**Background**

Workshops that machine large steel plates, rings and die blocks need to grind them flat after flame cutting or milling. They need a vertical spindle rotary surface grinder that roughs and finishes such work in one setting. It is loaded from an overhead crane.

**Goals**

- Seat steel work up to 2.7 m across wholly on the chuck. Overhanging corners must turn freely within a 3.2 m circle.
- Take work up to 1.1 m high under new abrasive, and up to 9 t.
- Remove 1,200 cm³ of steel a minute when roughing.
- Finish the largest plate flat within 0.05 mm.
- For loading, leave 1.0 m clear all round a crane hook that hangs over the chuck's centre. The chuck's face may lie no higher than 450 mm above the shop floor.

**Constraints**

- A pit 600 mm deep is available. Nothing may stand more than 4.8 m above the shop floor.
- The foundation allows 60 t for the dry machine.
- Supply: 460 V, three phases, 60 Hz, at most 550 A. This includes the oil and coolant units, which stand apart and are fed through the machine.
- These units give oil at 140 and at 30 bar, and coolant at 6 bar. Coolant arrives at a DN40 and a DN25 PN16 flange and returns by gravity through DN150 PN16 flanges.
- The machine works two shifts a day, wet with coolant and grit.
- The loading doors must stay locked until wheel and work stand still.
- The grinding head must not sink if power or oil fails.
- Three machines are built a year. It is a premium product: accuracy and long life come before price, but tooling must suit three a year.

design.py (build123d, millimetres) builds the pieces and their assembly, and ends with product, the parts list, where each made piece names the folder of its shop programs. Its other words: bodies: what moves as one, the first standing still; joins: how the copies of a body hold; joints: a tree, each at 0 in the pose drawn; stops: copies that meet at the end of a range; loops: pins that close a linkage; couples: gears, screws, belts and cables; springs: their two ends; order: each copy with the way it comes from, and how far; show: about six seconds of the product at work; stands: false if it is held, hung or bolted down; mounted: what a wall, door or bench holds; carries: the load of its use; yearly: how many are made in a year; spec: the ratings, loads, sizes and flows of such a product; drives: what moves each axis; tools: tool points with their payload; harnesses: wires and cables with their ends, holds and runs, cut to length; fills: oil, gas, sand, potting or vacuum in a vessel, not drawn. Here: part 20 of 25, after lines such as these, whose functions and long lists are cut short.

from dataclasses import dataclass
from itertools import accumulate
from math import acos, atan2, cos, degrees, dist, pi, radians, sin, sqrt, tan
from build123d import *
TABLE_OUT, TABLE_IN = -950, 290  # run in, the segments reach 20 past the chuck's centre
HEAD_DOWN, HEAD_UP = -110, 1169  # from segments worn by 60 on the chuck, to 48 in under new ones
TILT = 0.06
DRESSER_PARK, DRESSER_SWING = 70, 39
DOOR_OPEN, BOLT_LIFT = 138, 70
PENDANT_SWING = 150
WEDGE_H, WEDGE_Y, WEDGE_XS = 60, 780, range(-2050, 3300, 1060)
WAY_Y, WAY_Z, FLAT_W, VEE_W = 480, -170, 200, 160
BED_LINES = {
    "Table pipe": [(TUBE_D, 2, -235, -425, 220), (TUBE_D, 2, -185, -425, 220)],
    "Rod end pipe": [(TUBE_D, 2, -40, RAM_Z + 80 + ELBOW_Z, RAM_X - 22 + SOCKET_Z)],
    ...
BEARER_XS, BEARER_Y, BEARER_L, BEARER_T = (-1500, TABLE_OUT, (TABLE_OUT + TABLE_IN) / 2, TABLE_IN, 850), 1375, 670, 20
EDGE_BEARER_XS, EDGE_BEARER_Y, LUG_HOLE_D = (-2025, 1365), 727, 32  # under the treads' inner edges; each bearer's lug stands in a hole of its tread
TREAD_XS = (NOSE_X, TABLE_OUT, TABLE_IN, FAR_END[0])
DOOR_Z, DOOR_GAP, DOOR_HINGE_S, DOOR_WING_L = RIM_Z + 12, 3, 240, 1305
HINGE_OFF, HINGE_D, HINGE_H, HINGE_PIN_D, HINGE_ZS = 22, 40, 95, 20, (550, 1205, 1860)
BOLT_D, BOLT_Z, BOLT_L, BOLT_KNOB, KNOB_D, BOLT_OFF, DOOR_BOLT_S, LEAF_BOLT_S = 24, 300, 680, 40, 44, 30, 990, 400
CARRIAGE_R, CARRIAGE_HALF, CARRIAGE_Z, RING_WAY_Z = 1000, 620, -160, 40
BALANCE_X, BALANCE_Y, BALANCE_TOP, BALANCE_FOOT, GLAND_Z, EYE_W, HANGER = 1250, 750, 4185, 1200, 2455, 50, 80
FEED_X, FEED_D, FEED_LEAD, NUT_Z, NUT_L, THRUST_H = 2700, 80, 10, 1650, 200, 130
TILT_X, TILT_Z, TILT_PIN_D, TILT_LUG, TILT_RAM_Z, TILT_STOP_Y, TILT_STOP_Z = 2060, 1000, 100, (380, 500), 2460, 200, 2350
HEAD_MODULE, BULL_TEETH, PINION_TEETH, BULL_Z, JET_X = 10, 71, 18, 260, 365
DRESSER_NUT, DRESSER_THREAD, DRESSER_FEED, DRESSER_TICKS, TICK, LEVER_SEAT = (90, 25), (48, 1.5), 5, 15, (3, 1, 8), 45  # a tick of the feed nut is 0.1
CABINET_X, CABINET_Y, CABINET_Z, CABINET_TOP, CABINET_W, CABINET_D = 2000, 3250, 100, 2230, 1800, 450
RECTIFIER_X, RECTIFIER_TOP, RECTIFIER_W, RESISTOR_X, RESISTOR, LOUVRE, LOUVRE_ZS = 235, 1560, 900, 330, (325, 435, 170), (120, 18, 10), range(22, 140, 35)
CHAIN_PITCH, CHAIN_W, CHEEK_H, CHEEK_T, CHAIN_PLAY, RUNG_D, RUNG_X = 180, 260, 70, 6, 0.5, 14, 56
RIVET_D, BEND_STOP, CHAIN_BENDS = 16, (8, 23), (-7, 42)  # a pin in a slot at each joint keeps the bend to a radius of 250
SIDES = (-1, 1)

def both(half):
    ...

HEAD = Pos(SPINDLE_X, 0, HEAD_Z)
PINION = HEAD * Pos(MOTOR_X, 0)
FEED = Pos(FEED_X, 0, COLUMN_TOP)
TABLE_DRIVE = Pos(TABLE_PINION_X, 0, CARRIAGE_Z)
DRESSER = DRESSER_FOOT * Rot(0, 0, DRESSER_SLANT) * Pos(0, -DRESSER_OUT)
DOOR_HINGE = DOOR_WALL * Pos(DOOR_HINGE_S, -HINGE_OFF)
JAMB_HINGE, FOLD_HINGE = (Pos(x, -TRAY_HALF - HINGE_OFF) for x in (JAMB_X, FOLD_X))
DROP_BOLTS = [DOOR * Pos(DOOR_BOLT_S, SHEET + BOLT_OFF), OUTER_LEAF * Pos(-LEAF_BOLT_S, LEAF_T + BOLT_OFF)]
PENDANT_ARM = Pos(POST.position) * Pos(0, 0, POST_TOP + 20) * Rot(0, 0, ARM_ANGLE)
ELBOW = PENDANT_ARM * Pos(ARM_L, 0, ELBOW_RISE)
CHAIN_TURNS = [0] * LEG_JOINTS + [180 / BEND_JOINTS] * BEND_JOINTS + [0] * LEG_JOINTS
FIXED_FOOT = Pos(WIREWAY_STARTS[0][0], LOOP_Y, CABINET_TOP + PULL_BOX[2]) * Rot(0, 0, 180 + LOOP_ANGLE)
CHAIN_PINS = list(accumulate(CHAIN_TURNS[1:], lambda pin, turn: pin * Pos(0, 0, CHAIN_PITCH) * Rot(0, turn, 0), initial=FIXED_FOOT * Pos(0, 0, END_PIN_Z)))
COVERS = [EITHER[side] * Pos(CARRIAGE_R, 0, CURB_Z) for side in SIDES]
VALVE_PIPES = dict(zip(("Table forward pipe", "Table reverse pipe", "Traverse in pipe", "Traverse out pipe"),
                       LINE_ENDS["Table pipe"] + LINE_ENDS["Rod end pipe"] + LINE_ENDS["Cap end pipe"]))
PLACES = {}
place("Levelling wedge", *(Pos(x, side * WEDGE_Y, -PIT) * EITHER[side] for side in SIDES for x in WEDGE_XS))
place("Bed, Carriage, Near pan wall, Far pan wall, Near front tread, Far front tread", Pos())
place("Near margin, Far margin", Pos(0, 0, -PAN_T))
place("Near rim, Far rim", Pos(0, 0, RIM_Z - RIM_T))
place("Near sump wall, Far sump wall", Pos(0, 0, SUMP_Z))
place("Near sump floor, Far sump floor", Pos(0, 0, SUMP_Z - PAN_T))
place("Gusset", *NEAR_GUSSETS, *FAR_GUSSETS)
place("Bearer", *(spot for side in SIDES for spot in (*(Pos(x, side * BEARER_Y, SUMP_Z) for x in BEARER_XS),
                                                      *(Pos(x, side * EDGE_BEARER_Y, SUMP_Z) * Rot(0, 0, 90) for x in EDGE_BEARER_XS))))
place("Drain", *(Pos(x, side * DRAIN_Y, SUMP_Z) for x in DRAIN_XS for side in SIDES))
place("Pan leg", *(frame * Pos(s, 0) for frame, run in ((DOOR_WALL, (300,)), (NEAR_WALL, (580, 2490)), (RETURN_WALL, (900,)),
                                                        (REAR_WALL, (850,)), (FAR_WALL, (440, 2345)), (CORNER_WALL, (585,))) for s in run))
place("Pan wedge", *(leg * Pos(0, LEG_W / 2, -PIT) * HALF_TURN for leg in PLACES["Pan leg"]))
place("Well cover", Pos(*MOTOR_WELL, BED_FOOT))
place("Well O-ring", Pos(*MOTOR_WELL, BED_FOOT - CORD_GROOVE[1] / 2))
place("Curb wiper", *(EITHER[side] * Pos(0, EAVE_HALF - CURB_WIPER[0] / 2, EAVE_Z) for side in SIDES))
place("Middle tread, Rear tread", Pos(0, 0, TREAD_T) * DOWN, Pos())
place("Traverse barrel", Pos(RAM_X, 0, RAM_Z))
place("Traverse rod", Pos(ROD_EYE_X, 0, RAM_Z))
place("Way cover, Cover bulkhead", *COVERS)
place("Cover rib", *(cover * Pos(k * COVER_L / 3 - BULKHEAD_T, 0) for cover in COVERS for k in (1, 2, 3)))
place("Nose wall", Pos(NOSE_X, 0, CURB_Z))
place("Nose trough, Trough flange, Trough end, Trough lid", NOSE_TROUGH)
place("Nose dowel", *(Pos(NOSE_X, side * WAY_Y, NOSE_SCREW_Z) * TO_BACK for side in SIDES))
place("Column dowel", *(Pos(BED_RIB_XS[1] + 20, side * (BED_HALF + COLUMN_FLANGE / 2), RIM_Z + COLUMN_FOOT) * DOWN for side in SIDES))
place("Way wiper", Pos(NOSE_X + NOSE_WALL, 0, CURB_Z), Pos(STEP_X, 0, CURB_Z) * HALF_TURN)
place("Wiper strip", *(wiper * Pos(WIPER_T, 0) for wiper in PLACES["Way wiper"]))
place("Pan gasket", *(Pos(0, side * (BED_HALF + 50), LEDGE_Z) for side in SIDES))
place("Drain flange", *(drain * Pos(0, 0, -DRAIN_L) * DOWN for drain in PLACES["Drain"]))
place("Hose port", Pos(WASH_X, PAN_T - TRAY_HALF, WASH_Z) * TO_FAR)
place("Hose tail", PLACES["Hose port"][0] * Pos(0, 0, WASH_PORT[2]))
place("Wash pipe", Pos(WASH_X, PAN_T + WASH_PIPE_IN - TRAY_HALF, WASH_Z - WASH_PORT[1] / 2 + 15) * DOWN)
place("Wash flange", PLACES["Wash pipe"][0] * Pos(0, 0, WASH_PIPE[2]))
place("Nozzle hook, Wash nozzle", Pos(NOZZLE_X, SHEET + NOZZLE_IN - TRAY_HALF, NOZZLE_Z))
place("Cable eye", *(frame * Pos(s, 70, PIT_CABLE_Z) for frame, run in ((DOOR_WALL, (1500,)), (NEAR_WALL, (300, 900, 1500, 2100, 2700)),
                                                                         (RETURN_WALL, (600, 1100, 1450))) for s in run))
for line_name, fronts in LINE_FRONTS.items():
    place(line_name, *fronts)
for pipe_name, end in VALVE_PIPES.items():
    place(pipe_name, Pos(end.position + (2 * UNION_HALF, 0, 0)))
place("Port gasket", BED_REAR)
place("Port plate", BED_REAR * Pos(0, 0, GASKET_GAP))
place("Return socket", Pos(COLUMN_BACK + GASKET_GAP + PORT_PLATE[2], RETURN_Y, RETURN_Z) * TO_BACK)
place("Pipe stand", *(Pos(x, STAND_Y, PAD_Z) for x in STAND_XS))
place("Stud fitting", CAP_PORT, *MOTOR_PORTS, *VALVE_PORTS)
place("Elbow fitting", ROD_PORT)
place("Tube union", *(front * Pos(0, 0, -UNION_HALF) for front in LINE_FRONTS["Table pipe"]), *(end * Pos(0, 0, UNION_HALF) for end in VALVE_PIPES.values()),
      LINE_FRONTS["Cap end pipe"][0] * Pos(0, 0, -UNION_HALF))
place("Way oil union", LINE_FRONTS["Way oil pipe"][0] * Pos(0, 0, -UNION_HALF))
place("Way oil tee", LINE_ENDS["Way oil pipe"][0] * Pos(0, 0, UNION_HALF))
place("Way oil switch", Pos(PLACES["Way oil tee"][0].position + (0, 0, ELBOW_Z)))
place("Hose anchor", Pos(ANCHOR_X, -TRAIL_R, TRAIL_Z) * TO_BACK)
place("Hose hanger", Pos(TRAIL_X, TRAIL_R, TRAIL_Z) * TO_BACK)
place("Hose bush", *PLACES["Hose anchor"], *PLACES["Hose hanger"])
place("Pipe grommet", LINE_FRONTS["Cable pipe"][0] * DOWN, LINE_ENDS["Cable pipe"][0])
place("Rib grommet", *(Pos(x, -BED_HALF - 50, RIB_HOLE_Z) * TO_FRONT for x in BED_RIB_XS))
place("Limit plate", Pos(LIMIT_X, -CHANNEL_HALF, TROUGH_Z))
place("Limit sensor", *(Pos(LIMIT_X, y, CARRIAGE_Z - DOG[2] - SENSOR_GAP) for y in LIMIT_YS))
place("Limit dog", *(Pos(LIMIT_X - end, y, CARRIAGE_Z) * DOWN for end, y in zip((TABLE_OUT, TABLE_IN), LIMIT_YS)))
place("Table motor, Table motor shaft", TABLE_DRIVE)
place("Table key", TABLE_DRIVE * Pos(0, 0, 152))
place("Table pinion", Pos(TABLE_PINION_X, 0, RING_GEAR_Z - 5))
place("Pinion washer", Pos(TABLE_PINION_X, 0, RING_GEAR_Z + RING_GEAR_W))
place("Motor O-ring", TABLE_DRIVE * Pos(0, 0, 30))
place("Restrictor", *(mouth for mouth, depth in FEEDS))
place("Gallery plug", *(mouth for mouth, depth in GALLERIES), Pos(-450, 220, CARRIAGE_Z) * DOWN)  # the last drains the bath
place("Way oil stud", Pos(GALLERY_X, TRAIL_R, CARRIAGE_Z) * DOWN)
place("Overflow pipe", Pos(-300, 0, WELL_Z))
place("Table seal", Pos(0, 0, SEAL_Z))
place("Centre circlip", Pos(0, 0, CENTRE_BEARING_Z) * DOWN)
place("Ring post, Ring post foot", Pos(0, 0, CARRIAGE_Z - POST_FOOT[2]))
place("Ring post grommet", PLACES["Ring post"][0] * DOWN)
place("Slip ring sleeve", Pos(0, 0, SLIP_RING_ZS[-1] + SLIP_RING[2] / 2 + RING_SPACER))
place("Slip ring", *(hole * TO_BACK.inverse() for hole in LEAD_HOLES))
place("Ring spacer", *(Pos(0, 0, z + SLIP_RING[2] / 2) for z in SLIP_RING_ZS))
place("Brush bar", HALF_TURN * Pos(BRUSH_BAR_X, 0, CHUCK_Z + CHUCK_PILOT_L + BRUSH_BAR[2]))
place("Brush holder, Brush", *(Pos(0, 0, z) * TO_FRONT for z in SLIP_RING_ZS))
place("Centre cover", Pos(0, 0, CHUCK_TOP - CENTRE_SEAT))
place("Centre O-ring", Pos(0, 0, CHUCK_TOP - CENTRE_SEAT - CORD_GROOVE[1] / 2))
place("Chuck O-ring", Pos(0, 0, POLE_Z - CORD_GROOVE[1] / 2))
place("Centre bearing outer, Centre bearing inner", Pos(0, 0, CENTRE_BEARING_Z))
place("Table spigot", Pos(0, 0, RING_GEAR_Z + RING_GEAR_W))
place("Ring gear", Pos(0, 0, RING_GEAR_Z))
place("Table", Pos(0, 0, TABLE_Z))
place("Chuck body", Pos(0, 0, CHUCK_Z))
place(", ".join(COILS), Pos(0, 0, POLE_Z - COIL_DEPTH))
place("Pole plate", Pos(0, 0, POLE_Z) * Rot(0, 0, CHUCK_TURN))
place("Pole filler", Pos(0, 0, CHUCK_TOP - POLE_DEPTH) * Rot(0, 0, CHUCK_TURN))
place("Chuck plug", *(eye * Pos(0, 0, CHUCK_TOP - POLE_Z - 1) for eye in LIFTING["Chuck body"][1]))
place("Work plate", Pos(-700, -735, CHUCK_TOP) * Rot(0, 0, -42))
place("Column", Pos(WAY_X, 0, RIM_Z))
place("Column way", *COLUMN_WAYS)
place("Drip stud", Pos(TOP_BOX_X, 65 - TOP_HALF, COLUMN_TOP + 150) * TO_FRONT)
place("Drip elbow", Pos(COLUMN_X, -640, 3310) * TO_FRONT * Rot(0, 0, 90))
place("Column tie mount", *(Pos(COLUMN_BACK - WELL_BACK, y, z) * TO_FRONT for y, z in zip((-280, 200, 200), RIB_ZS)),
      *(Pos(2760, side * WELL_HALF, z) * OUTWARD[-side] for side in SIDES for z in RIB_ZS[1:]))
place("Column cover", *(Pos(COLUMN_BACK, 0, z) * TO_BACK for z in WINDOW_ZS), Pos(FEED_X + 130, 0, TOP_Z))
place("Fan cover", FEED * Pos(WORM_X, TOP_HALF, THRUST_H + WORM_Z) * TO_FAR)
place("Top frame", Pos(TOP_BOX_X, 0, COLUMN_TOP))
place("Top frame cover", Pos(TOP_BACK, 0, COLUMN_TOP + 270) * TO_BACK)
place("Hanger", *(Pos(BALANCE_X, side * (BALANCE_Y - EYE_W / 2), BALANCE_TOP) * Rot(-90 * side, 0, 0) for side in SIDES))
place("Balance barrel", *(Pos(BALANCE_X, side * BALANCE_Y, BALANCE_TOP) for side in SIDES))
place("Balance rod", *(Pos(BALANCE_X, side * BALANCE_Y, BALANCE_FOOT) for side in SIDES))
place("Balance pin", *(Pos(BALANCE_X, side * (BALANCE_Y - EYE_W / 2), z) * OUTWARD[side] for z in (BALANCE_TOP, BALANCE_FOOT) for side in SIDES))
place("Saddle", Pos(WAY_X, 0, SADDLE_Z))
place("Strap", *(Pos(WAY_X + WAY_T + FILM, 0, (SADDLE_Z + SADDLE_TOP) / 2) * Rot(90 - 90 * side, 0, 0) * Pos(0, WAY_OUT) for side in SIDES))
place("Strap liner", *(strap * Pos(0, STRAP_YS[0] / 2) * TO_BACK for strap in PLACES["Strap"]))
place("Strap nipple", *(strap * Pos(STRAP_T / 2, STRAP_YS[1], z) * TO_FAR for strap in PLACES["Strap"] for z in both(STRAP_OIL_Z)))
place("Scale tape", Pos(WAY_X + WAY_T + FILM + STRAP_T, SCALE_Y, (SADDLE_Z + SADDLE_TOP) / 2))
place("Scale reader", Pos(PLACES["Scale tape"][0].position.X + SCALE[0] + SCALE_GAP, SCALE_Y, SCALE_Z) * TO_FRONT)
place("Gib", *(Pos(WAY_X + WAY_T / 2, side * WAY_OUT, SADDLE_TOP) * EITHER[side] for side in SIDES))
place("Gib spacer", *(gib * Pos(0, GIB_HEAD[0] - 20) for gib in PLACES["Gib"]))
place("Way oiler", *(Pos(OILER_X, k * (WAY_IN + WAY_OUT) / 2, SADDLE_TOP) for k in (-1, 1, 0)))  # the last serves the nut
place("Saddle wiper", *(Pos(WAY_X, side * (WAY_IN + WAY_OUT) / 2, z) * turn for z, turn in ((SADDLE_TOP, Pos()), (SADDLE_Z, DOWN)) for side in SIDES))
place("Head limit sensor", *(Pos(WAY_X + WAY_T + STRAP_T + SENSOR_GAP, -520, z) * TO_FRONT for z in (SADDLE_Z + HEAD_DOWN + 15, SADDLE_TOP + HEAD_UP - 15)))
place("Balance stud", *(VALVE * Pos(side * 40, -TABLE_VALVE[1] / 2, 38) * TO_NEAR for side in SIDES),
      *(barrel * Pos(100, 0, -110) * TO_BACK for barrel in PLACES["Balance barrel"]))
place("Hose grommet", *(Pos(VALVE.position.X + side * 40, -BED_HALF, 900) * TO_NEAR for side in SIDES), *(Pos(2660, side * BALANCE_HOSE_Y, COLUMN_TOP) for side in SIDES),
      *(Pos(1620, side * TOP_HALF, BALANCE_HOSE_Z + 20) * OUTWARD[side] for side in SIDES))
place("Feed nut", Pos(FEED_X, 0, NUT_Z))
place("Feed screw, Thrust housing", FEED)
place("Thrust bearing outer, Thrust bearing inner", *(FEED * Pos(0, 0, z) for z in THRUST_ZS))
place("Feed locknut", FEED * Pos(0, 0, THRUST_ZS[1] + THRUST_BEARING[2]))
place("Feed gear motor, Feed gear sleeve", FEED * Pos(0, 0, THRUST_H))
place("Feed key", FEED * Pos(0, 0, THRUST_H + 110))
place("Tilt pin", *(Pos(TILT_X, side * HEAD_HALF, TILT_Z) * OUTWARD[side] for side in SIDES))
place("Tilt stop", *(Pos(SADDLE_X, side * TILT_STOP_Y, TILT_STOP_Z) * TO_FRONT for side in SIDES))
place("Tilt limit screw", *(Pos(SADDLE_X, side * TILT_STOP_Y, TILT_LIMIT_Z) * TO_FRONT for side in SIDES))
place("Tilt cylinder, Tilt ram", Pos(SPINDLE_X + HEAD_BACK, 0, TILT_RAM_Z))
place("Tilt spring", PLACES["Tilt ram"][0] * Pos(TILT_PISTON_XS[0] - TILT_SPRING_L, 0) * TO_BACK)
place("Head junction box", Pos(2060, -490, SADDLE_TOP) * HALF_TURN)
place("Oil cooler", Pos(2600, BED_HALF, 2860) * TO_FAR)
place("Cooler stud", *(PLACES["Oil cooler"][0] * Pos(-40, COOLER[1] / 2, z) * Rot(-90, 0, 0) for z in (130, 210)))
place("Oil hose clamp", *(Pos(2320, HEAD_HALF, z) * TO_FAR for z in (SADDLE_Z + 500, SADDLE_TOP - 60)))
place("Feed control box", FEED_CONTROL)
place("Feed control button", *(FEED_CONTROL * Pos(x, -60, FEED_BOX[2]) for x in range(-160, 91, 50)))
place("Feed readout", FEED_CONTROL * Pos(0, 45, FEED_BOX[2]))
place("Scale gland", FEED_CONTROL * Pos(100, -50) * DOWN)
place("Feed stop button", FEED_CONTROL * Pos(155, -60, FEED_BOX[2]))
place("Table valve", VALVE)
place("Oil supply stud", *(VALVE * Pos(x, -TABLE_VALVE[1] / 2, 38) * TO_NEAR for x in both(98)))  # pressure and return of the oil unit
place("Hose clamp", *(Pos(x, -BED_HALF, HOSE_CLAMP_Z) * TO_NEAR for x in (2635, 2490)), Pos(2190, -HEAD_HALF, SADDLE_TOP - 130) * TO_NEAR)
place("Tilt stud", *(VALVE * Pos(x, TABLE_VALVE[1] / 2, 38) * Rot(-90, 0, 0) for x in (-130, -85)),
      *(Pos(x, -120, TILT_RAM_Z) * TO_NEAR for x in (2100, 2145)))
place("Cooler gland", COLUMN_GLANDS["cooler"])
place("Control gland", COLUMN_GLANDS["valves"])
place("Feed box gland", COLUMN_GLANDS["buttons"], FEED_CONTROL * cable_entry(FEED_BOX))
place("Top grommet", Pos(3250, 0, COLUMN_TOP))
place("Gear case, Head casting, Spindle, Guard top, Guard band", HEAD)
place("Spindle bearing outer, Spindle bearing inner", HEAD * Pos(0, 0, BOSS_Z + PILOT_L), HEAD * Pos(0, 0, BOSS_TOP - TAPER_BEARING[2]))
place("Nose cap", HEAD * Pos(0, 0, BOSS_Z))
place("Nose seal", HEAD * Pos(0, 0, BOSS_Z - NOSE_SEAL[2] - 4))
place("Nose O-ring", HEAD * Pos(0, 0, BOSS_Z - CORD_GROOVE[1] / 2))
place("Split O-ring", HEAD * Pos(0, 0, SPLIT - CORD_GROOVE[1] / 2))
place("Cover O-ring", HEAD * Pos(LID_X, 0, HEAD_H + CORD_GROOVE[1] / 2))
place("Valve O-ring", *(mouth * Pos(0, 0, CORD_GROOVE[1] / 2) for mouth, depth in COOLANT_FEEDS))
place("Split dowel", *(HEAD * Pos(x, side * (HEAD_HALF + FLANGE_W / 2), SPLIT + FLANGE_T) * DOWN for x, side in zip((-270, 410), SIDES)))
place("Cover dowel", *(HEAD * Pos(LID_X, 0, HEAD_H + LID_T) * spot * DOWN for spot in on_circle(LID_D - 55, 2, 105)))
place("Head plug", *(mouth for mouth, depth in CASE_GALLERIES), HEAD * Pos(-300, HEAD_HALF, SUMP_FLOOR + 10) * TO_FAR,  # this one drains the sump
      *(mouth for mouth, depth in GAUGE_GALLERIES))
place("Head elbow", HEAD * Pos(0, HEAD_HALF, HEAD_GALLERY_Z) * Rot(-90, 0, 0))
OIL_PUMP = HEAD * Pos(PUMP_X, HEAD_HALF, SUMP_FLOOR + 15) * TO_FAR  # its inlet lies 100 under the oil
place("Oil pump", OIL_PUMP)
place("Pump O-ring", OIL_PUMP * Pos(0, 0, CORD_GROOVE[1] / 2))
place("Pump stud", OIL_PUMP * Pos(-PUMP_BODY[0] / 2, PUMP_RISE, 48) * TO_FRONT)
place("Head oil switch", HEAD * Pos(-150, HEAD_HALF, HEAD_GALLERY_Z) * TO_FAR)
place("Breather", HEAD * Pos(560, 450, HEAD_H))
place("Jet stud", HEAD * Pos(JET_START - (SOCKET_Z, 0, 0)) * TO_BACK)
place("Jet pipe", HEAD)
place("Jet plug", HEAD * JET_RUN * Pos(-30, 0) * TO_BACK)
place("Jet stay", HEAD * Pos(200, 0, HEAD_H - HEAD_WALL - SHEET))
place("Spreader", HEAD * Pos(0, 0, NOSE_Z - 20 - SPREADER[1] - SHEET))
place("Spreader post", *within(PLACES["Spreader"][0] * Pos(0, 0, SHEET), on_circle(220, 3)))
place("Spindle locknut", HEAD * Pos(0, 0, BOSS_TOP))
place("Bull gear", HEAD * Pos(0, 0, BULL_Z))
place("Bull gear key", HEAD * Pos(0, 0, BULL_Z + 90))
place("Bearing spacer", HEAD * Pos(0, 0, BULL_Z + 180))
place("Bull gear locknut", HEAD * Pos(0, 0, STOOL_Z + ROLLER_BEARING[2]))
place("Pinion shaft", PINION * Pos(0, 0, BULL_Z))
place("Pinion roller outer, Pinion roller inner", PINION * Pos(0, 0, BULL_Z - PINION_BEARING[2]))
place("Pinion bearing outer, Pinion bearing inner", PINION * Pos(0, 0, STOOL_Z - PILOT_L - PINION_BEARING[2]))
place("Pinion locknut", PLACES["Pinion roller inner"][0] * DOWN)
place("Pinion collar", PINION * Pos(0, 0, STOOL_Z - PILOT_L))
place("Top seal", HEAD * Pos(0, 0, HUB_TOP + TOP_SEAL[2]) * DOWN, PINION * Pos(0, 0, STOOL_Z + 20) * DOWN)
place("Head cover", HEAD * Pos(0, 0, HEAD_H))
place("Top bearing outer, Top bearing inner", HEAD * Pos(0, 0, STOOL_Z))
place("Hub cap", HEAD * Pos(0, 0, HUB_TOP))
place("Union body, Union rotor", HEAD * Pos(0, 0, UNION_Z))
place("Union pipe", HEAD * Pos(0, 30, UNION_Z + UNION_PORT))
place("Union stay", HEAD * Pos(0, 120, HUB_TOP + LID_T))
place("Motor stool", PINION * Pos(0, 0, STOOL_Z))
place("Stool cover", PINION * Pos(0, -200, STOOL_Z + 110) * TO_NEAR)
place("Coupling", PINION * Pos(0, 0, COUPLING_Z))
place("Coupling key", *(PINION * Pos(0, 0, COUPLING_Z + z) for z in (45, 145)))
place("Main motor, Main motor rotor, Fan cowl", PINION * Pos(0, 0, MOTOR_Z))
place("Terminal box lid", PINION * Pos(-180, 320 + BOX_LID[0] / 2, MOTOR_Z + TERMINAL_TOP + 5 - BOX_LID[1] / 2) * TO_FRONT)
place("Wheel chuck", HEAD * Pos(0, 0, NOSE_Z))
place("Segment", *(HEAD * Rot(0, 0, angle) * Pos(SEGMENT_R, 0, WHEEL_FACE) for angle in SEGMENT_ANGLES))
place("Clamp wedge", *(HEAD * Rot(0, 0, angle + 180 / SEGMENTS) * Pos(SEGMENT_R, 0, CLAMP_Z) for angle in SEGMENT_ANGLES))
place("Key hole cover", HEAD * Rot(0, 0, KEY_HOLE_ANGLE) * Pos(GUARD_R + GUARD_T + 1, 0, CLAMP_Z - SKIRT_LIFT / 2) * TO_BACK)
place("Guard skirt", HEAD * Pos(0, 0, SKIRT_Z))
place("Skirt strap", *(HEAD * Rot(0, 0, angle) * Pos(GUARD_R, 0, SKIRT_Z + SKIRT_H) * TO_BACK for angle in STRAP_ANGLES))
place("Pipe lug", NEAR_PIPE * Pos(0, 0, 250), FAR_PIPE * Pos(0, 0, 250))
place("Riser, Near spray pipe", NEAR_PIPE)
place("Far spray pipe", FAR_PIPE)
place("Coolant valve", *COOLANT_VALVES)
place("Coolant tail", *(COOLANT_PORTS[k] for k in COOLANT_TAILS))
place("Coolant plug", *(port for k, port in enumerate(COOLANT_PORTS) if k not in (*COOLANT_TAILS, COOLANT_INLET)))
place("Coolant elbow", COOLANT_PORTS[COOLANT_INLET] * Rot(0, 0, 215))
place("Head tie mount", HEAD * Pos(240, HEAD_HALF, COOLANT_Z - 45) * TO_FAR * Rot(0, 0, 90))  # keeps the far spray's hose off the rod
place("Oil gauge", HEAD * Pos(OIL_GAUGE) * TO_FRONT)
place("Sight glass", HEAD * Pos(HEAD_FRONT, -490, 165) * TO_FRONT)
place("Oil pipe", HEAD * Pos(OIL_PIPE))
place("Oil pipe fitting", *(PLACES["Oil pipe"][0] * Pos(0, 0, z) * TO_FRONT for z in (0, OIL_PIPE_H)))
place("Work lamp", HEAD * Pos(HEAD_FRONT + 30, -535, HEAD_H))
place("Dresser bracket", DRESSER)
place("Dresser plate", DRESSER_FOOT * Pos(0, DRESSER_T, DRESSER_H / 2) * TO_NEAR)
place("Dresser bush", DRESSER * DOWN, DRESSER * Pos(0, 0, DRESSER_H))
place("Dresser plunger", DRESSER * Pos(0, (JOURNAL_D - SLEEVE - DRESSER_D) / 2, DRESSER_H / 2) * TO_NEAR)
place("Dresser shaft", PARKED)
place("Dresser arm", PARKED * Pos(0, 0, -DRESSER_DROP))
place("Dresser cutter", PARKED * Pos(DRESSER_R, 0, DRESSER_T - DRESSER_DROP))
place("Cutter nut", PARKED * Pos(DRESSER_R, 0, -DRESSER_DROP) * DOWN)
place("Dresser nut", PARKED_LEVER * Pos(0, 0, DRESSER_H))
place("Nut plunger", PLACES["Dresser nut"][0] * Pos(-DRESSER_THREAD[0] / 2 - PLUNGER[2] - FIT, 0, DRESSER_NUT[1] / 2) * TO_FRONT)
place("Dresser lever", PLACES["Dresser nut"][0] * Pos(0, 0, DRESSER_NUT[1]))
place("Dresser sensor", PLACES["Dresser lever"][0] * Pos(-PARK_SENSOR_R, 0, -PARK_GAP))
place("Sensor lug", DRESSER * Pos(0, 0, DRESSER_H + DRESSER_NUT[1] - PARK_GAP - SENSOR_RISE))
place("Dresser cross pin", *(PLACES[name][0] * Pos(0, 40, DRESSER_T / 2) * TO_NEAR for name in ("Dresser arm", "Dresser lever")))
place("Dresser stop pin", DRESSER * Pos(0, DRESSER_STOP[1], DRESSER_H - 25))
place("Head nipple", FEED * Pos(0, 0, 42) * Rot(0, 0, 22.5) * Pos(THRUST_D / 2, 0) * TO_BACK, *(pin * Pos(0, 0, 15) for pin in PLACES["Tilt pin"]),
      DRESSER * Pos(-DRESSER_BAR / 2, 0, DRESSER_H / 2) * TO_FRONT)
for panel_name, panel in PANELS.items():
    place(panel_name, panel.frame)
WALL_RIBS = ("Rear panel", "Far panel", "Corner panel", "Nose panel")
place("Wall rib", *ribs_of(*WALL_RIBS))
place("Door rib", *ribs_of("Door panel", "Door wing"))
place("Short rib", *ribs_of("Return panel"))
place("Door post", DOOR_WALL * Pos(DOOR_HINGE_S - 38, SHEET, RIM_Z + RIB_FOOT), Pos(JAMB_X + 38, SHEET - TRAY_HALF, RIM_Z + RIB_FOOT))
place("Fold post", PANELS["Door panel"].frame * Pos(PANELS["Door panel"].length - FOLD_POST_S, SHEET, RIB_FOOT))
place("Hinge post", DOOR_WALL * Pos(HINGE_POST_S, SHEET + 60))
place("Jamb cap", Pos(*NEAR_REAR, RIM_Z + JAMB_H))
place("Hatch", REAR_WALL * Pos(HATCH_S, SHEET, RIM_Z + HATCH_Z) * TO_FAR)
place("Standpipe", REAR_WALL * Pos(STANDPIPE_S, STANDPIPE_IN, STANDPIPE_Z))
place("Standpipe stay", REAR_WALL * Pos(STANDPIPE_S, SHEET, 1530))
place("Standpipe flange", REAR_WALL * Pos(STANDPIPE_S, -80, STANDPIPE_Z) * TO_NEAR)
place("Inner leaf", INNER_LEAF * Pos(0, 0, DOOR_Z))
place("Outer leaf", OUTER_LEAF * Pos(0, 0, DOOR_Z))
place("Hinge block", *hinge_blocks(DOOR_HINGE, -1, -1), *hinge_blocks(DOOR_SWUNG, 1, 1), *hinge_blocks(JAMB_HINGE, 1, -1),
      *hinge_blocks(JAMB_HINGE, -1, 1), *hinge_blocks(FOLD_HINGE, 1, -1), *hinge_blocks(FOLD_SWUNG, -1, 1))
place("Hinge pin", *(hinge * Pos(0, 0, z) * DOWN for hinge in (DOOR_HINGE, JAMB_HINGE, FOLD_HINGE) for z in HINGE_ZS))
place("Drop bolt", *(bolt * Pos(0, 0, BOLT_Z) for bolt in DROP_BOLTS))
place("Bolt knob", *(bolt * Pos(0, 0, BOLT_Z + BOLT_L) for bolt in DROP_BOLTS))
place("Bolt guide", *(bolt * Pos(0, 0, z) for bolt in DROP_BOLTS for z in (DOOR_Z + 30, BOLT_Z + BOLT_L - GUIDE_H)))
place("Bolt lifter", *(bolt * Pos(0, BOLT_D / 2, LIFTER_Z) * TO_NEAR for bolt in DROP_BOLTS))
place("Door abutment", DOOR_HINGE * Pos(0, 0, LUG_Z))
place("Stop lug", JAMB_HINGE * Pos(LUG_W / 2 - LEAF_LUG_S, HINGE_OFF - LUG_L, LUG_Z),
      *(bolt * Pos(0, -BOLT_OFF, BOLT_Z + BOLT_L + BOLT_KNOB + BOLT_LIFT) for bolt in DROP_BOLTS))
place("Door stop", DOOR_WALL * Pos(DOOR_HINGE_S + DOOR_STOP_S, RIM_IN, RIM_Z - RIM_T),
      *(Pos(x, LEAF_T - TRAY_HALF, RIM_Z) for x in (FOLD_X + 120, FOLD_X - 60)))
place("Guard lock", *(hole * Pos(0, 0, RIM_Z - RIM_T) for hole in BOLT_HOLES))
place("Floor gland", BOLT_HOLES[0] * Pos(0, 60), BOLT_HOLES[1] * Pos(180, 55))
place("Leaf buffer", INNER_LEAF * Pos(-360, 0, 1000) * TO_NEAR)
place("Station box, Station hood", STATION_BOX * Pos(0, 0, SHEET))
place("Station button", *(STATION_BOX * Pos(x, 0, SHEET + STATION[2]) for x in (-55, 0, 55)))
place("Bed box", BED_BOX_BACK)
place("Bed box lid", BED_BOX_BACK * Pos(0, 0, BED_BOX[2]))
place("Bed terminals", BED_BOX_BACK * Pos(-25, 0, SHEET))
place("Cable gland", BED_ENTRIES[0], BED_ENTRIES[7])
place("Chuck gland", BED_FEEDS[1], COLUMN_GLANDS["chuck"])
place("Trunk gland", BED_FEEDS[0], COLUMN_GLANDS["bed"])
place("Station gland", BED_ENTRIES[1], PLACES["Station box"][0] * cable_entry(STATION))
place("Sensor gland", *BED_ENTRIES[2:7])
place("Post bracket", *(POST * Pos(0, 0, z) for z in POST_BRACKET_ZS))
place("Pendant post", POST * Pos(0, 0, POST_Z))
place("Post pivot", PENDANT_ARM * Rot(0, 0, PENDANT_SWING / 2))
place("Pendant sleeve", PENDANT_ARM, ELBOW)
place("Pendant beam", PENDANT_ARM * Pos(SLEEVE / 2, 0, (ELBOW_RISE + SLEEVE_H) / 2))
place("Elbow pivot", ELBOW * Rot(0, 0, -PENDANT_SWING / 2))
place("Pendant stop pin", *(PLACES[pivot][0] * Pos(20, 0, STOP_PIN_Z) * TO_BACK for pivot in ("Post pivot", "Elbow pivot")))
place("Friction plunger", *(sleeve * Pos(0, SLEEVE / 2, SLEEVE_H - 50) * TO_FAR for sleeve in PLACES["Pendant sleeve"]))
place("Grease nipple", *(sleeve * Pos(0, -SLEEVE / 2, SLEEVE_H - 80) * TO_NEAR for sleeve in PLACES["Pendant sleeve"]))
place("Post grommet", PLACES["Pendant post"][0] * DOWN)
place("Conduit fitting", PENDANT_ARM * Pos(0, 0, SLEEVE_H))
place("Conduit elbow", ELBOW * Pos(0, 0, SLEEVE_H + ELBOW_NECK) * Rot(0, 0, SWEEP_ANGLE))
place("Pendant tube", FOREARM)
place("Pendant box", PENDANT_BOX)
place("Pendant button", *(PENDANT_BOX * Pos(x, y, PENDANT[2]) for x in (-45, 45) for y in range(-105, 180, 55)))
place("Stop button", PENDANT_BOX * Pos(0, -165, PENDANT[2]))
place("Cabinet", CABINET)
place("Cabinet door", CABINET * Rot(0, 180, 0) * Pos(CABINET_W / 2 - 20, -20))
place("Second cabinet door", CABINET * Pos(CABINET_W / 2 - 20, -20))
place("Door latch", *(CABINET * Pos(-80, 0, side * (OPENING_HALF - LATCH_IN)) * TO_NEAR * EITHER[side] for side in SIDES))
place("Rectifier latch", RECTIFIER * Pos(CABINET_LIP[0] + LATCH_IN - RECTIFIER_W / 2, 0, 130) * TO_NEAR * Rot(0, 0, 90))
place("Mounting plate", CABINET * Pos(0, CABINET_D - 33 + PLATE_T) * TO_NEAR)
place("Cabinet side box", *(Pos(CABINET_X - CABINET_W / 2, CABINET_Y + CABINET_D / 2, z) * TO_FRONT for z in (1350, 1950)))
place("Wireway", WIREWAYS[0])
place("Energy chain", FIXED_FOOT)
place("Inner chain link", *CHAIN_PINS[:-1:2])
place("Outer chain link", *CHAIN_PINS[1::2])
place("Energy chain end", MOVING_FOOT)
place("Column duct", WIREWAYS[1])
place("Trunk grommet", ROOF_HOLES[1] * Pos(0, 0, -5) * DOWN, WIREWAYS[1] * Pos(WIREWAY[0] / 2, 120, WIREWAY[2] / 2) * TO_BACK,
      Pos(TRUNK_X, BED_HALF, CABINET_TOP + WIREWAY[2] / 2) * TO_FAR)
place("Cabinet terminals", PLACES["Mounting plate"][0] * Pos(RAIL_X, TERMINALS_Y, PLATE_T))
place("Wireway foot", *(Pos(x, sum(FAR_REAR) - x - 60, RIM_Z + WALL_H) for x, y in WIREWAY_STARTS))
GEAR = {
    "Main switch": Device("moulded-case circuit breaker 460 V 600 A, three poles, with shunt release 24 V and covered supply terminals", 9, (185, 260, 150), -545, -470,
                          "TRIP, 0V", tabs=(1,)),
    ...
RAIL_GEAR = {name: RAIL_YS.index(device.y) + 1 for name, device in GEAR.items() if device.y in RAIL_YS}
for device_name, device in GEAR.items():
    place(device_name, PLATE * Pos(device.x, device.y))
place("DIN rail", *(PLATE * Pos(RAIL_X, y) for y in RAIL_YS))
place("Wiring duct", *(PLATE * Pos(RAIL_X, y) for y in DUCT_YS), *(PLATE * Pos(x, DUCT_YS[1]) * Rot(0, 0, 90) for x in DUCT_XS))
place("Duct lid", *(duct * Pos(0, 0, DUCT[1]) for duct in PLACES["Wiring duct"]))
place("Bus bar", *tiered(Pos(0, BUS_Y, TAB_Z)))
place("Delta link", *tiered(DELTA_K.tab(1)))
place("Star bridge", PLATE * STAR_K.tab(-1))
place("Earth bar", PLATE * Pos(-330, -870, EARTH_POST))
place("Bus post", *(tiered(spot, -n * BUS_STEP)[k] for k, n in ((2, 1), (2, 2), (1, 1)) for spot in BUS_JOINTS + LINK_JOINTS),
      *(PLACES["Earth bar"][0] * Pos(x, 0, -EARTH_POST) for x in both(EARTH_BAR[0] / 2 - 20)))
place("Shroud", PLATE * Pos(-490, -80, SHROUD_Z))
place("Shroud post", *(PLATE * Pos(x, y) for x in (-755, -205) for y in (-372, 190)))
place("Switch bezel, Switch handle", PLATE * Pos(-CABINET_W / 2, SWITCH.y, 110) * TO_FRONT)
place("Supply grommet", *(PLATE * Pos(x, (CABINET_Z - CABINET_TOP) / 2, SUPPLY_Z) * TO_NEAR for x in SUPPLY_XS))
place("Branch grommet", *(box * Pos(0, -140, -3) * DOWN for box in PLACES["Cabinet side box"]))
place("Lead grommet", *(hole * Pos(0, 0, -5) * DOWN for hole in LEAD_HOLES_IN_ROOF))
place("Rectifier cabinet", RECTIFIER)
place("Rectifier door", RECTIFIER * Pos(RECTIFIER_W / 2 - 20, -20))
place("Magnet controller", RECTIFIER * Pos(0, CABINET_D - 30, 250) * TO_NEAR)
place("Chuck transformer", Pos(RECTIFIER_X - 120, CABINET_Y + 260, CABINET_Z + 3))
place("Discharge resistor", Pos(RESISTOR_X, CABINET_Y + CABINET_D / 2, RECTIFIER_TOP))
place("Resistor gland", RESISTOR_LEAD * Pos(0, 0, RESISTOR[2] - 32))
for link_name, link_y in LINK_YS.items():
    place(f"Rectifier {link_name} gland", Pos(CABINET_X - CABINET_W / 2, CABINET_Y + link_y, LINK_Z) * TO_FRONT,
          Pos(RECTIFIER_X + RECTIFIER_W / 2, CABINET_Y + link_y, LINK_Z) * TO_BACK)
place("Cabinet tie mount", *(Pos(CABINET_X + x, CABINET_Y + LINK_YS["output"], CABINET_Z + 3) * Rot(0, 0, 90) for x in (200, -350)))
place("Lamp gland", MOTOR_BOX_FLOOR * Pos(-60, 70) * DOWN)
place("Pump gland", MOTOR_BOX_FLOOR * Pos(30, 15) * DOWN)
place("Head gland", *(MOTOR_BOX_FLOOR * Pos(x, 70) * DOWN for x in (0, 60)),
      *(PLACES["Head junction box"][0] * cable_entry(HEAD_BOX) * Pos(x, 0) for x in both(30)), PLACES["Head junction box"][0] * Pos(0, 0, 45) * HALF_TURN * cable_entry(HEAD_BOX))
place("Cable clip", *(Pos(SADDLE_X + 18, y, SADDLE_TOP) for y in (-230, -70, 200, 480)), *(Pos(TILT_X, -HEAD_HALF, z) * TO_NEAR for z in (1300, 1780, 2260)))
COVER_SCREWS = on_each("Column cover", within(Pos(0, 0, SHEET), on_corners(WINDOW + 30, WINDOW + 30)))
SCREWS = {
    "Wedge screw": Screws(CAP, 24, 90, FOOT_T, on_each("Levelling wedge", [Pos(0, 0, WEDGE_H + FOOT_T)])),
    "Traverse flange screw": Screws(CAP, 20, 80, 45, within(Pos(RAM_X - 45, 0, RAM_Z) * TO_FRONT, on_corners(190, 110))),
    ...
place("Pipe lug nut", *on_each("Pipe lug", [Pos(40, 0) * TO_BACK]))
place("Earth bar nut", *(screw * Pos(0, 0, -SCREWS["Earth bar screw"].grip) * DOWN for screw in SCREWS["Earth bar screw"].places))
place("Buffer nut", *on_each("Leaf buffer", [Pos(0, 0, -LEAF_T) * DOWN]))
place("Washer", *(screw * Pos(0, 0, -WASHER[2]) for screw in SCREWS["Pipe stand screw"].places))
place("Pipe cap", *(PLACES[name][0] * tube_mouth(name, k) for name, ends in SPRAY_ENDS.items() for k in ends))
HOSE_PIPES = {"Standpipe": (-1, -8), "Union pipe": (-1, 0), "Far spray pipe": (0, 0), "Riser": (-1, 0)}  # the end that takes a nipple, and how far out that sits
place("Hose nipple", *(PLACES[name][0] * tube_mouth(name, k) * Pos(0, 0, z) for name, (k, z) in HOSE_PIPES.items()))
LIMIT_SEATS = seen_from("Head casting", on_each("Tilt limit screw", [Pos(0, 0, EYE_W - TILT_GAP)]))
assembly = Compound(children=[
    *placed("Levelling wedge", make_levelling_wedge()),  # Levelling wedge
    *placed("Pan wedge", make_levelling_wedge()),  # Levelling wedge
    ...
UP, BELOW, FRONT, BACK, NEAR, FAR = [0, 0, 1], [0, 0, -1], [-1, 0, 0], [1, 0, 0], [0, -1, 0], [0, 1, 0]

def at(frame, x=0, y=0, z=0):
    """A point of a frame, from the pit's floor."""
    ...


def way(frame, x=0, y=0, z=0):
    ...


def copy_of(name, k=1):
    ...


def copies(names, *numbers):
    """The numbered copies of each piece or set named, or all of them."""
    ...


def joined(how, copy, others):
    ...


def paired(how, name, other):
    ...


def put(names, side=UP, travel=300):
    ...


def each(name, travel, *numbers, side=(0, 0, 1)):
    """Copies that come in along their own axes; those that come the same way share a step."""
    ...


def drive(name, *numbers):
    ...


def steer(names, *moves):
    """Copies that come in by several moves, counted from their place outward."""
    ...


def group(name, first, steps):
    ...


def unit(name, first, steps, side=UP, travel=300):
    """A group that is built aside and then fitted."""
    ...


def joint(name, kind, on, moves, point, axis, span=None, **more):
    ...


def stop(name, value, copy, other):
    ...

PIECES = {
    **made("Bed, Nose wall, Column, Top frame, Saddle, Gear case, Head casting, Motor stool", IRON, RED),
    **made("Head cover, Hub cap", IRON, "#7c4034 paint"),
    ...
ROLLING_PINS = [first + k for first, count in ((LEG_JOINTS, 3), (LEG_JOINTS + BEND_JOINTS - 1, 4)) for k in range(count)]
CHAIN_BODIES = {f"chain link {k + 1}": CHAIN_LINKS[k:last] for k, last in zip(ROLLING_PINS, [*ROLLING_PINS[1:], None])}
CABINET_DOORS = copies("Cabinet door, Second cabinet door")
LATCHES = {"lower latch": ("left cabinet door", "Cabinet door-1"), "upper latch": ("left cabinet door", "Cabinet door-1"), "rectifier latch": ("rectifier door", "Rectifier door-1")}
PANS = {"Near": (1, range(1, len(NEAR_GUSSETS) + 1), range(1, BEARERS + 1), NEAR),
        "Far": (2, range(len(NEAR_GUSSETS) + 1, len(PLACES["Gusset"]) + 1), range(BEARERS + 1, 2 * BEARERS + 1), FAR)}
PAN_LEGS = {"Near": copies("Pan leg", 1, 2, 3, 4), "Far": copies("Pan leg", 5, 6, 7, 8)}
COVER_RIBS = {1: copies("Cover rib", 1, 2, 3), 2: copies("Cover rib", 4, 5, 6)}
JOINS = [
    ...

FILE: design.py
    *([f"{panel}-1", f"{other}-1", "weld"] for panel, other in zip(WALL_RIBS, WALL_RIBS[1:])),
    *joined("weld", "Port plate-1", copies(", ".join(BED_LINES) + ", Return socket")),
    *([pipe, fitting, "crimp"] for pipes, fittings in (
        (copies("Table pipe, Rod end pipe, Cap end pipe"), copies("Tube union", 1, 2) + ["Elbow fitting-1", "Tube union-7"]),
        (copies("Table pipe, Rod end pipe, Cap end pipe"), copies("Tube union", 3, 4, 5, 6)),
        (copies(", ".join(VALVE_PIPES)), copies("Tube union", 3, 4, 5, 6)),
        (copies(", ".join(VALVE_PIPES)), copies("Stud fitting", 4, 5, 6, 7))) for pipe, fitting in zip(pipes, fittings)),
    *joined("crimp", "Way oil pipe-1", copies("Way oil union, Way oil tee")),
    ["Hose bush-1", "Hose anchor-1", "press"], ["Hose bush-2", "Hose hanger-1", "press"], *paired("press", "Table seal, Motor O-ring", "Carriage, Table motor"),
    *paired("glue", "Strap liner", "Strap"), *paired("glue", "Scale tape", "Strap"), *paired("snap", "Centre circlip", "Table spigot"),
    *joined("clamp", "Wheel chuck-1", copies("Segment")),  # by the wedges, against its rim
    *paired("weld", "Sensor lug", "Dresser bracket"), *paired("weld", "Hose nipple", ", ".join(HOSE_PIPES)),
    *joined("weld", "Hinge post-1", ["Near margin-1", "Door post-1", *copies("Gusset", 1, 2)]),
    *joined("glue", "Slip ring sleeve-1", copies("Slip ring, Ring spacer, Ring post")), *paired("weld", "Ring post", "Ring post foot"),
    *joined("press", "Brush bar-1", copies("Brush holder")),
    *paired("weld", "Bolt knob", "Drop bolt"), *paired("press", "Bolt lifter", "Drop bolt"),
    *paired("press", "Post grommet, Ring post grommet", "Pendant post, Ring post"),
    *joined("press", "Cable pipe-1", copies("Pipe grommet")), *joined("press", "Bed-1", copies("Rib grommet")),
    *paired("press", "Trunk grommet, Top grommet", "Cabinet, Column duct, Column, Column"),
    *joined("press", "Cabinet-1", copies("Supply grommet, Branch grommet, Lead grommet")),
    *([copy_of(name), f"DIN rail-{k}", "snap"] for name, k in RAIL_GEAR.items()), *paired("snap", "Duct lid", "Wiring duct"),
    *([plate, under, "rests"] for pan, (k, gussets, bearers, side) in PANS.items()
      for plate, start, finish in zip((f"{pan} front tread-1", f"Middle tread-{k}", f"Rear tread-{k}"), TREAD_XS, TREAD_XS[1:])
      for under in (f"{pan} margin-1", *(f"Bearer-{n}" for n, x in zip(bearers, BEARER_XS + EDGE_BEARER_XS) if start <= x <= finish))),
]

BALANCERS = {"near": -1, "far": 1}
PENDANT_ASIDE = {"pendant swing": 90, "leaf bolt": BOLT_LIFT}
UNLATCHED = {"lower latch": 90, "upper latch": 90}

JOINTS = [
    joint("traverse", "slide", "frame", "carriage", at(Pos(0, 0, WAY_Z)), BACK, (TABLE_OUT, TABLE_IN), lifts_off=True),
    joint("table", "hinge", "carriage", "table", at(Pos(0, 0, RING_WAY_Z)), UP, lifts_off=True),
    joint("table pinion", "hinge", "carriage", "table pinion", at(TABLE_DRIVE), UP),
    joint("downfeed", "slide", "frame", "saddle", at(Pos(FEED_X, 0, NUT_Z)), UP, (HEAD_DOWN, HEAD_UP), after={"tilt": 0}),
    joint("feed screw", "hinge", "frame", "feed screw", at(FEED), UP),
    joint("tilt", "hinge", "saddle", "head", at(Pos(TILT_X, 0, TILT_Z)), NEAR, (0, TILT)),
    joint("spindle", "hinge", "head", "spindle", at(HEAD), UP),
    joint("pinion", "hinge", "head", "pinion", at(PINION, z=BULL_Z), UP),
    joint("dresser", "turn-slide", "head", "dresser", at(DRESSER), UP, holds_by=[copy_of("Dresser plunger"), "Dresser shaft-1"])
    | {"range": {"turn": [0, DRESSER_SWING], "slide": [0, DRESSER_FEED]}},
    joint("dresser nut", "hinge", "head", "dresser nut", at(PLACES["Dresser nut"][0]), UP, holds_by=[copy_of("Nut plunger"), "Dresser shaft-1"]),
    *(link for name, side in BALANCERS.items() for link in (
        joint(f"{name} barrel", "hinge", "frame", f"{name} barrel", at(Pos(BALANCE_X, side * BALANCE_Y, BALANCE_TOP)), FAR),
        joint(f"{name} rod", "slide", f"{name} barrel", f"{name} rod", at(Pos(BALANCE_X, side * BALANCE_Y, GLAND_Z)), UP, (HEAD_DOWN - 10, HEAD_UP + 10)))),
    *(joint(link, "turn-slide", before, link, at(CHAIN_PINS[k]), way(FIXED_FOOT, y=1))
      | {"range": {"turn": [bend - CHAIN_TURNS[k] for bend in CHAIN_BENDS], "slide": list(both(CHAIN_PLAY))}}
      for k, link, before in zip(ROLLING_PINS, CHAIN_BODIES, ["frame", *CHAIN_BODIES])),
    joint("door", "hinge", "frame", "door", at(DOOR_HINGE, z=HINGE_ZS[1]), UP, (0, DOOR_OPEN), after={"door bolt": BOLT_LIFT}, holds_by="hand"),
    joint("door bolt", "slide", "door", "door bolt", at(DROP_BOLTS[0], z=DOOR_Z), UP, (0, BOLT_LIFT), holds_by="hand"),
    joint("inner leaf", "hinge", "frame", "inner leaf", at(JAMB_HINGE, z=HINGE_ZS[1]), UP, (0, DOOR_OPEN), after=PENDANT_ASIDE, holds_by="hand"),
    joint("outer leaf", "hinge", "inner leaf", "outer leaf", at(FOLD_HINGE, z=HINGE_ZS[1]), UP, (-180, 0), after=PENDANT_ASIDE, holds_by="hand"),
    joint("leaf bolt", "slide", "outer leaf", "leaf bolt", at(DROP_BOLTS[1], z=DOOR_Z), UP, (0, BOLT_LIFT), holds_by="hand"),
    joint("pendant swing", "hinge", "frame", "pendant arm", at(PENDANT_ARM), UP, (0, PENDANT_SWING), holds_by=["Friction plunger-1", "Post pivot-1"]),
    joint("pendant elbow", "hinge", "pendant arm", "pendant", at(ELBOW), UP, (0, PENDANT_SWING), holds_by=["Friction plunger-2", "Elbow pivot-1"]),
    joint("left cabinet door", "hinge", "frame", "left cabinet door", at(PLACES["Cabinet door"][0]), BELOW, (0, 90), after=UNLATCHED, holds_by=["Door latch-1", "Cabinet-1"]),
    joint("right cabinet door", "hinge", "frame", "right cabinet door", at(PLACES["Second cabinet door"][0]), UP, (0, 90), after=UNLATCHED | {"left cabinet door": 90},
          holds_by=CABINET_DOORS),
    joint("rectifier door", "hinge", "frame", "rectifier door", at(PLACES["Rectifier door"][0]), UP, (0, 90), after={"rectifier latch": 90},
          holds_by=["Rectifier latch-1", "Rectifier cabinet-1"]),
    *(joint(name, "hinge", body, name, at(latch), NEAR, (0, 90), holds_by="hand")
      for (name, (body, door)), latch in zip(LATCHES.items(), PLACES["Door latch"] + PLACES["Rectifier latch"])),
    joint("main switch", "hinge", "frame", "switch handle", at(PLACES["Switch handle"][0]), FRONT, (0, 90), holds_by=copies("Switch bezel, Switch handle")),
]

STOPS = [
    *(stop("traverse", end, "Traverse rod-1", "Traverse barrel-1") for end in (TABLE_OUT, TABLE_IN)),
    *(stop("downfeed", end, "Saddle-1", "Column-1") for end in (HEAD_DOWN, HEAD_UP)),
    stop("tilt", 0, "Head casting-1", "Tilt stop-1"), stop("tilt", TILT, "Head casting-1", "Tilt limit screw-1"),
    *(stop("dresser.turn", end, "Dresser lever-1", "Dresser stop pin-1") for end in (0, DRESSER_SWING)),
    stop("dresser.slide", 0, "Dresser lever-1", "Dresser nut-1"), stop("dresser.slide", DRESSER_FEED, "Dresser shaft-1", "Dresser bush-1"),
    stop("door", 0, "Door panel-1", "Door abutment-1"), stop("door", DOOR_OPEN, "Door panel-1", "Door stop-1"),
    stop("inner leaf", 0, "Inner leaf-1", "Door stop-2"), stop("inner leaf", DOOR_OPEN, "Inner leaf-1", "Stop lug-1"),
    stop("outer leaf", 0, "Outer leaf-1", "Leaf buffer-1"), stop("outer leaf", -180, "Outer leaf-1", "Door stop-3"),
    stop("door bolt", 0, "Bolt knob-1", "Bolt guide-2"), stop("door bolt", BOLT_LIFT, "Bolt knob-1", "Stop lug-2"),
    stop("leaf bolt", 0, "Bolt knob-2", "Bolt guide-4"), stop("leaf bolt", BOLT_LIFT, "Bolt knob-2", "Stop lug-3"),
    *(stop(name, end, f"Pendant sleeve-{k}", f"Pendant stop pin-{k}") for k, name in enumerate(("pendant swing", "pendant elbow"), 1) for end in (0, PENDANT_SWING)),
    *(stop("main switch", end, "Switch handle-1", "Switch bezel-1") for end in (0, 90)),
    *(stop("rectifier door", end, "Rectifier door-1", "Rectifier cabinet-1") for end in (0, 90)),
    *(stop(f"{hand} cabinet door", end, door, "Cabinet-1") for door, hand in zip(CABINET_DOORS, ("left", "right")) for end in (0, 90)),
    *(stop(name, end, latch, door) for (name, (body, door)), latch in zip(LATCHES.items(), copies("Door latch, Rectifier latch")) for end in (0, 90)),
]


def way_cover_group(k):
    return group(f"way cover {k}", [f"Way cover-{k}"], [put([f"Cover bulkhead-{k}"], way(COVERS[k - 1], -1), 30), put(COVER_RIBS[k], BELOW)])


def pan_steps(pan):
    k, gussets, bearers, side = PANS[pan]
    fittings = [put("Cable eye", BELOW), put("Hose port", FAR), *drive("Hose port screw"), put("Wash pipe", BELOW, 450), put("Wash flange", BELOW),
                put("Hinge post", UP, 400)]
    return unit(f"{pan} pan".lower(), f"{pan} sump floor", [
        put(f"{pan} sump wall"), put(copies("Drain", k, k + 2), BELOW), put(copies("Drain flange", k, k + 2), BELOW), put(copies("Bearer", *bearers)),
        put(f"{pan} margin"), put(PAN_LEGS[pan], BELOW),
        put(f"{pan} pan wall"), put(copies("Gusset", *gussets), UP, 400), *(fittings if pan == "Near" else []), put(f"{pan} rim")], side, 700)


def drop_bolt_steps(k):
    return unit(f"drop bolt {k}", [f"Drop bolt-{k}"], [put([f"Bolt knob-{k}"])], UP, BOLT_L + 10) + each("Bolt lifter", 60, k)


def inside(panel, names):
    return put(names, way(PLACES[panel][0], y=1), 120)


def outside(panel, names):
    return put(names, way(PLACES[panel][0], y=-1), 120)


def bearing(name, k, side, travel):
    return put(copies(f"{name} outer, {name} inner", k), side, travel)


HEAD_STEPS = [
    *each("Head plug", 30, 1, 2, 3, 4), put("Head elbow, Head oil switch", FAR, 100), bearing("Spindle bearing", 1, BELOW, 100),
    *unit("nose cap", "Nose cap", [put("Nose seal, Nose O-ring")], BELOW), *drive("Nose cap screw"), put("Spindle", BELOW, 1000),
    bearing("Spindle bearing", 2, UP, 700), put("Spindle locknut", UP, 700), put("Bull gear key", BACK, 40),
    group("pinion", "Pinion shaft", [bearing("Pinion roller", 1, BELOW, 100), put("Pinion locknut", BELOW, 30)]),
    put(["@pinion", "Bull gear-1"], UP, 600),  # helical gears are lowered in mesh
    put("Bearing spacer", UP, 400), put("Split O-ring", UP, 600),
    *unit("upper half", "Head casting", [
        *each("Head plug", 30, 5, 6), put("Breather", UP, 1100), steer("Jet stud", (30, 0, 0), (0, 0, -500)),
        group("jets", "Jet pipe", [*each("Jet plug", 20, side=(0, 0, -1)), put("Jet stay")]), steer(["@jets"], (30, 0, 0), (0, 0, -600)),
        put("Jet stay screw", BELOW, 600)], UP, 900),
    put("Split dowel", UP, 1300), *drive("Split screw"), *drive("Case back screw"),
    *unit("head cover", "Head cover", [put("Cover O-ring", BELOW)], UP, 1200), put("Cover dowel", UP, 1100), *drive("Head cover screw"),
    bearing("Top bearing", 1, UP, 300), put("Bull gear locknut", UP, 400), bearing("Pinion bearing", 1, UP, 300), put("Pinion collar"),
    *unit("hub cap", "Hub cap", [put([copy_of("Top seal", 1)], BELOW)]), *drive("Hub cap screw"),
    put(["Coupling key-1"], BACK, 30), *unit("stool", "Motor stool", [put([copy_of("Top seal", 2)], UP, 400)], UP, 1100), *drive("Stool screw"), put("Coupling", UP, 400),
    put("Union body, Union rotor"), *unit("union pipe", "Union stay", [put("Union pipe"), *each("Hose nipple", 20, 2)], FAR, 60), *drive("Union stay screw"),
    put("Oil gauge, Sight glass, Oil pipe fitting", FRONT, 100), put("Oil pipe", FRONT, 100), put("Work lamp"),
    *unit("wheel guard", "Guard band", [put("Guard top"), *each("Pipe lug", 50, side=(1, 0, 0))], BELOW, 400), *drive("Guard screw"),
    put("Wheel chuck", BELOW), *drive("Wheel chuck screw"), *unit("spreader", "Spreader", [put("Spreader post")], BELOW), *drive("Spreader screw"),
    put("Segment", BELOW), put("Clamp wedge", BELOW), *drive("Segment screw"),
    *unit("skirt", "Guard skirt", [put("Skirt strap"), *each("Key hole cover", 20), *drive("Key hole screw")], BELOW, 500), *drive("Skirt screw"),
    put("Riser"), *unit("near spray", "Near spray pipe", each("Pipe cap", 20, 1, 2), BELOW), *unit("far spray", "Far spray pipe", each("Pipe cap", 20, 3), BELOW, 600),
    *each("Hose nipple", 20, 3, 4), *each("Pipe lug nut", 20), *drive("Pipe lug screw"),
    *(step for k, side, tails, plugs, inlet in ((1, NEAR, [1], [1, 2, 3, 4], []), (2, FAR, [2, 3], [5, 6], each("Coolant elbow", 40)))
      for step in unit(f"coolant valve {k}", [f"Coolant valve-{k}"], [
        *each("Valve O-ring", 20, k, side=(0, 0, -1)), *each("Coolant tail", 40, *tails), *each("Coolant plug", 40, *plugs), *inlet], side, 200)),
    *drive("Coolant valve screw"), *each("Head tie mount", 30), *drive("Head tie screw"),

    *unit("oil pump", "Oil pump", each("Pump O-ring", 20, side=(0, 0, -1)), FAR),
    *(steer(copies("Pump screw", k), (0, 32, 0), (screw.position.X - OIL_PUMP.position.X, 0, 0), (0, 600, 0)) for k, screw in enumerate(SCREWS["Pump screw"].places, 1)),
    *each("Pump stud", 40),
]

DRESSER_STEPS = [
    put("Dresser bracket", NEAR), put("Sensor lug"), put("Dresser sensor"), *each("Dresser bush", 100), put("Dresser stop pin"), *each("Head nipple", 40, 4),
    *unit("dresser arm", "Dresser arm", [put("Dresser cutter"), *drive("Cutter screw"), put("Cutter nut", BELOW),
                                         put("Dresser shaft"), *each("Dresser cross pin", 90, 1)], BELOW, 900),
    put("Dresser nut"), *each("Nut plunger", 40), put("Dresser lever"), *each("Dresser cross pin", 90, 2), *each("Dresser plunger", 40),
]

PLATE_STEPS = [
    put("Cabinet terminals, DIN rail, Wiring duct", NEAR), put("Terminal rail screw, DIN rail screw, Duct screw", NEAR), put(", ".join(GEAR), NEAR),
    put("Switchgear screw", NEAR), put(copies("Bus bar, Delta link, Star bridge", 1), NEAR), put(copies("Short bus screw, Bridge screw") + copies("Bus post")[5:], NEAR),
    put(copies("Bus post")[:5], NEAR),
    put(copies("Bus bar, Delta link", 2) + ["Earth bar-1"], NEAR), put(copies("Bus bar, Delta link", 3), NEAR),
    put("Middle bus screw, Long bus screw, Earth bar screw, Earth screw, Tap screw, Motor lug screw, Shroud post", NEAR),
    put("Earth bar nut", FAR), put("Duct lid", NEAR),
]

RECTIFIER_STEPS = [
    put("Discharge resistor"),
    *(steer(names, first, (0, -700, 0)) | {"aside": dict.fromkeys(("Rectifier door-1", "Rectifier latch-1"), [RECTIFIER_W, -100, 0])} for names, first in (
        ("Resistor screw, Resistor gland", (0, 0, -150)), ("Chuck transformer", (0, 0, 100)), ("Transformer screw", (0, 0, 400)),
        ("Magnet controller", (0, -20, 0)), ("Magnet controller screw", (0, -20, 0)))),
]

REAR_COVER_BACK = {copy: [250, 0, 0] for copy in copies("Way cover, Cover bulkhead", 2) + COVER_RIBS[2]}
DOORS_OFF = {copy: [side * CABINET_W / 2, -100, 0] for copy, side in zip(CABINET_DOORS + copies("Door latch"), (*SIDES, -1, -1))}

ORDER = [
    {"put": copies("Levelling wedge, Pan wedge")},
    *unit("bed", "Bed", [*unit("well cover", "Well cover", [put("Well O-ring")], BELOW), *drive("Well cover screw")]),
    *(steer(copies("Wedge screw", *range(k, k + len(WEDGE_XS))), (0, 0, 100), (0, side * 400, 0)) for k, side in zip((1, 1 + len(WEDGE_XS)), SIDES)),
    group("traverse cylinder", "Traverse barrel, Traverse rod", [put("Elbow fitting"), put(["Stud fitting-1"], BACK)]),
    steer(["@traverse cylinder"], (-1500, 0, 0), (0, 0, 900)), *drive("Traverse flange screw"),
    put("Pipe stand", UP, 900), *each("Washer", 5), *drive("Pipe stand screw"), put("Port gasket", BACK),
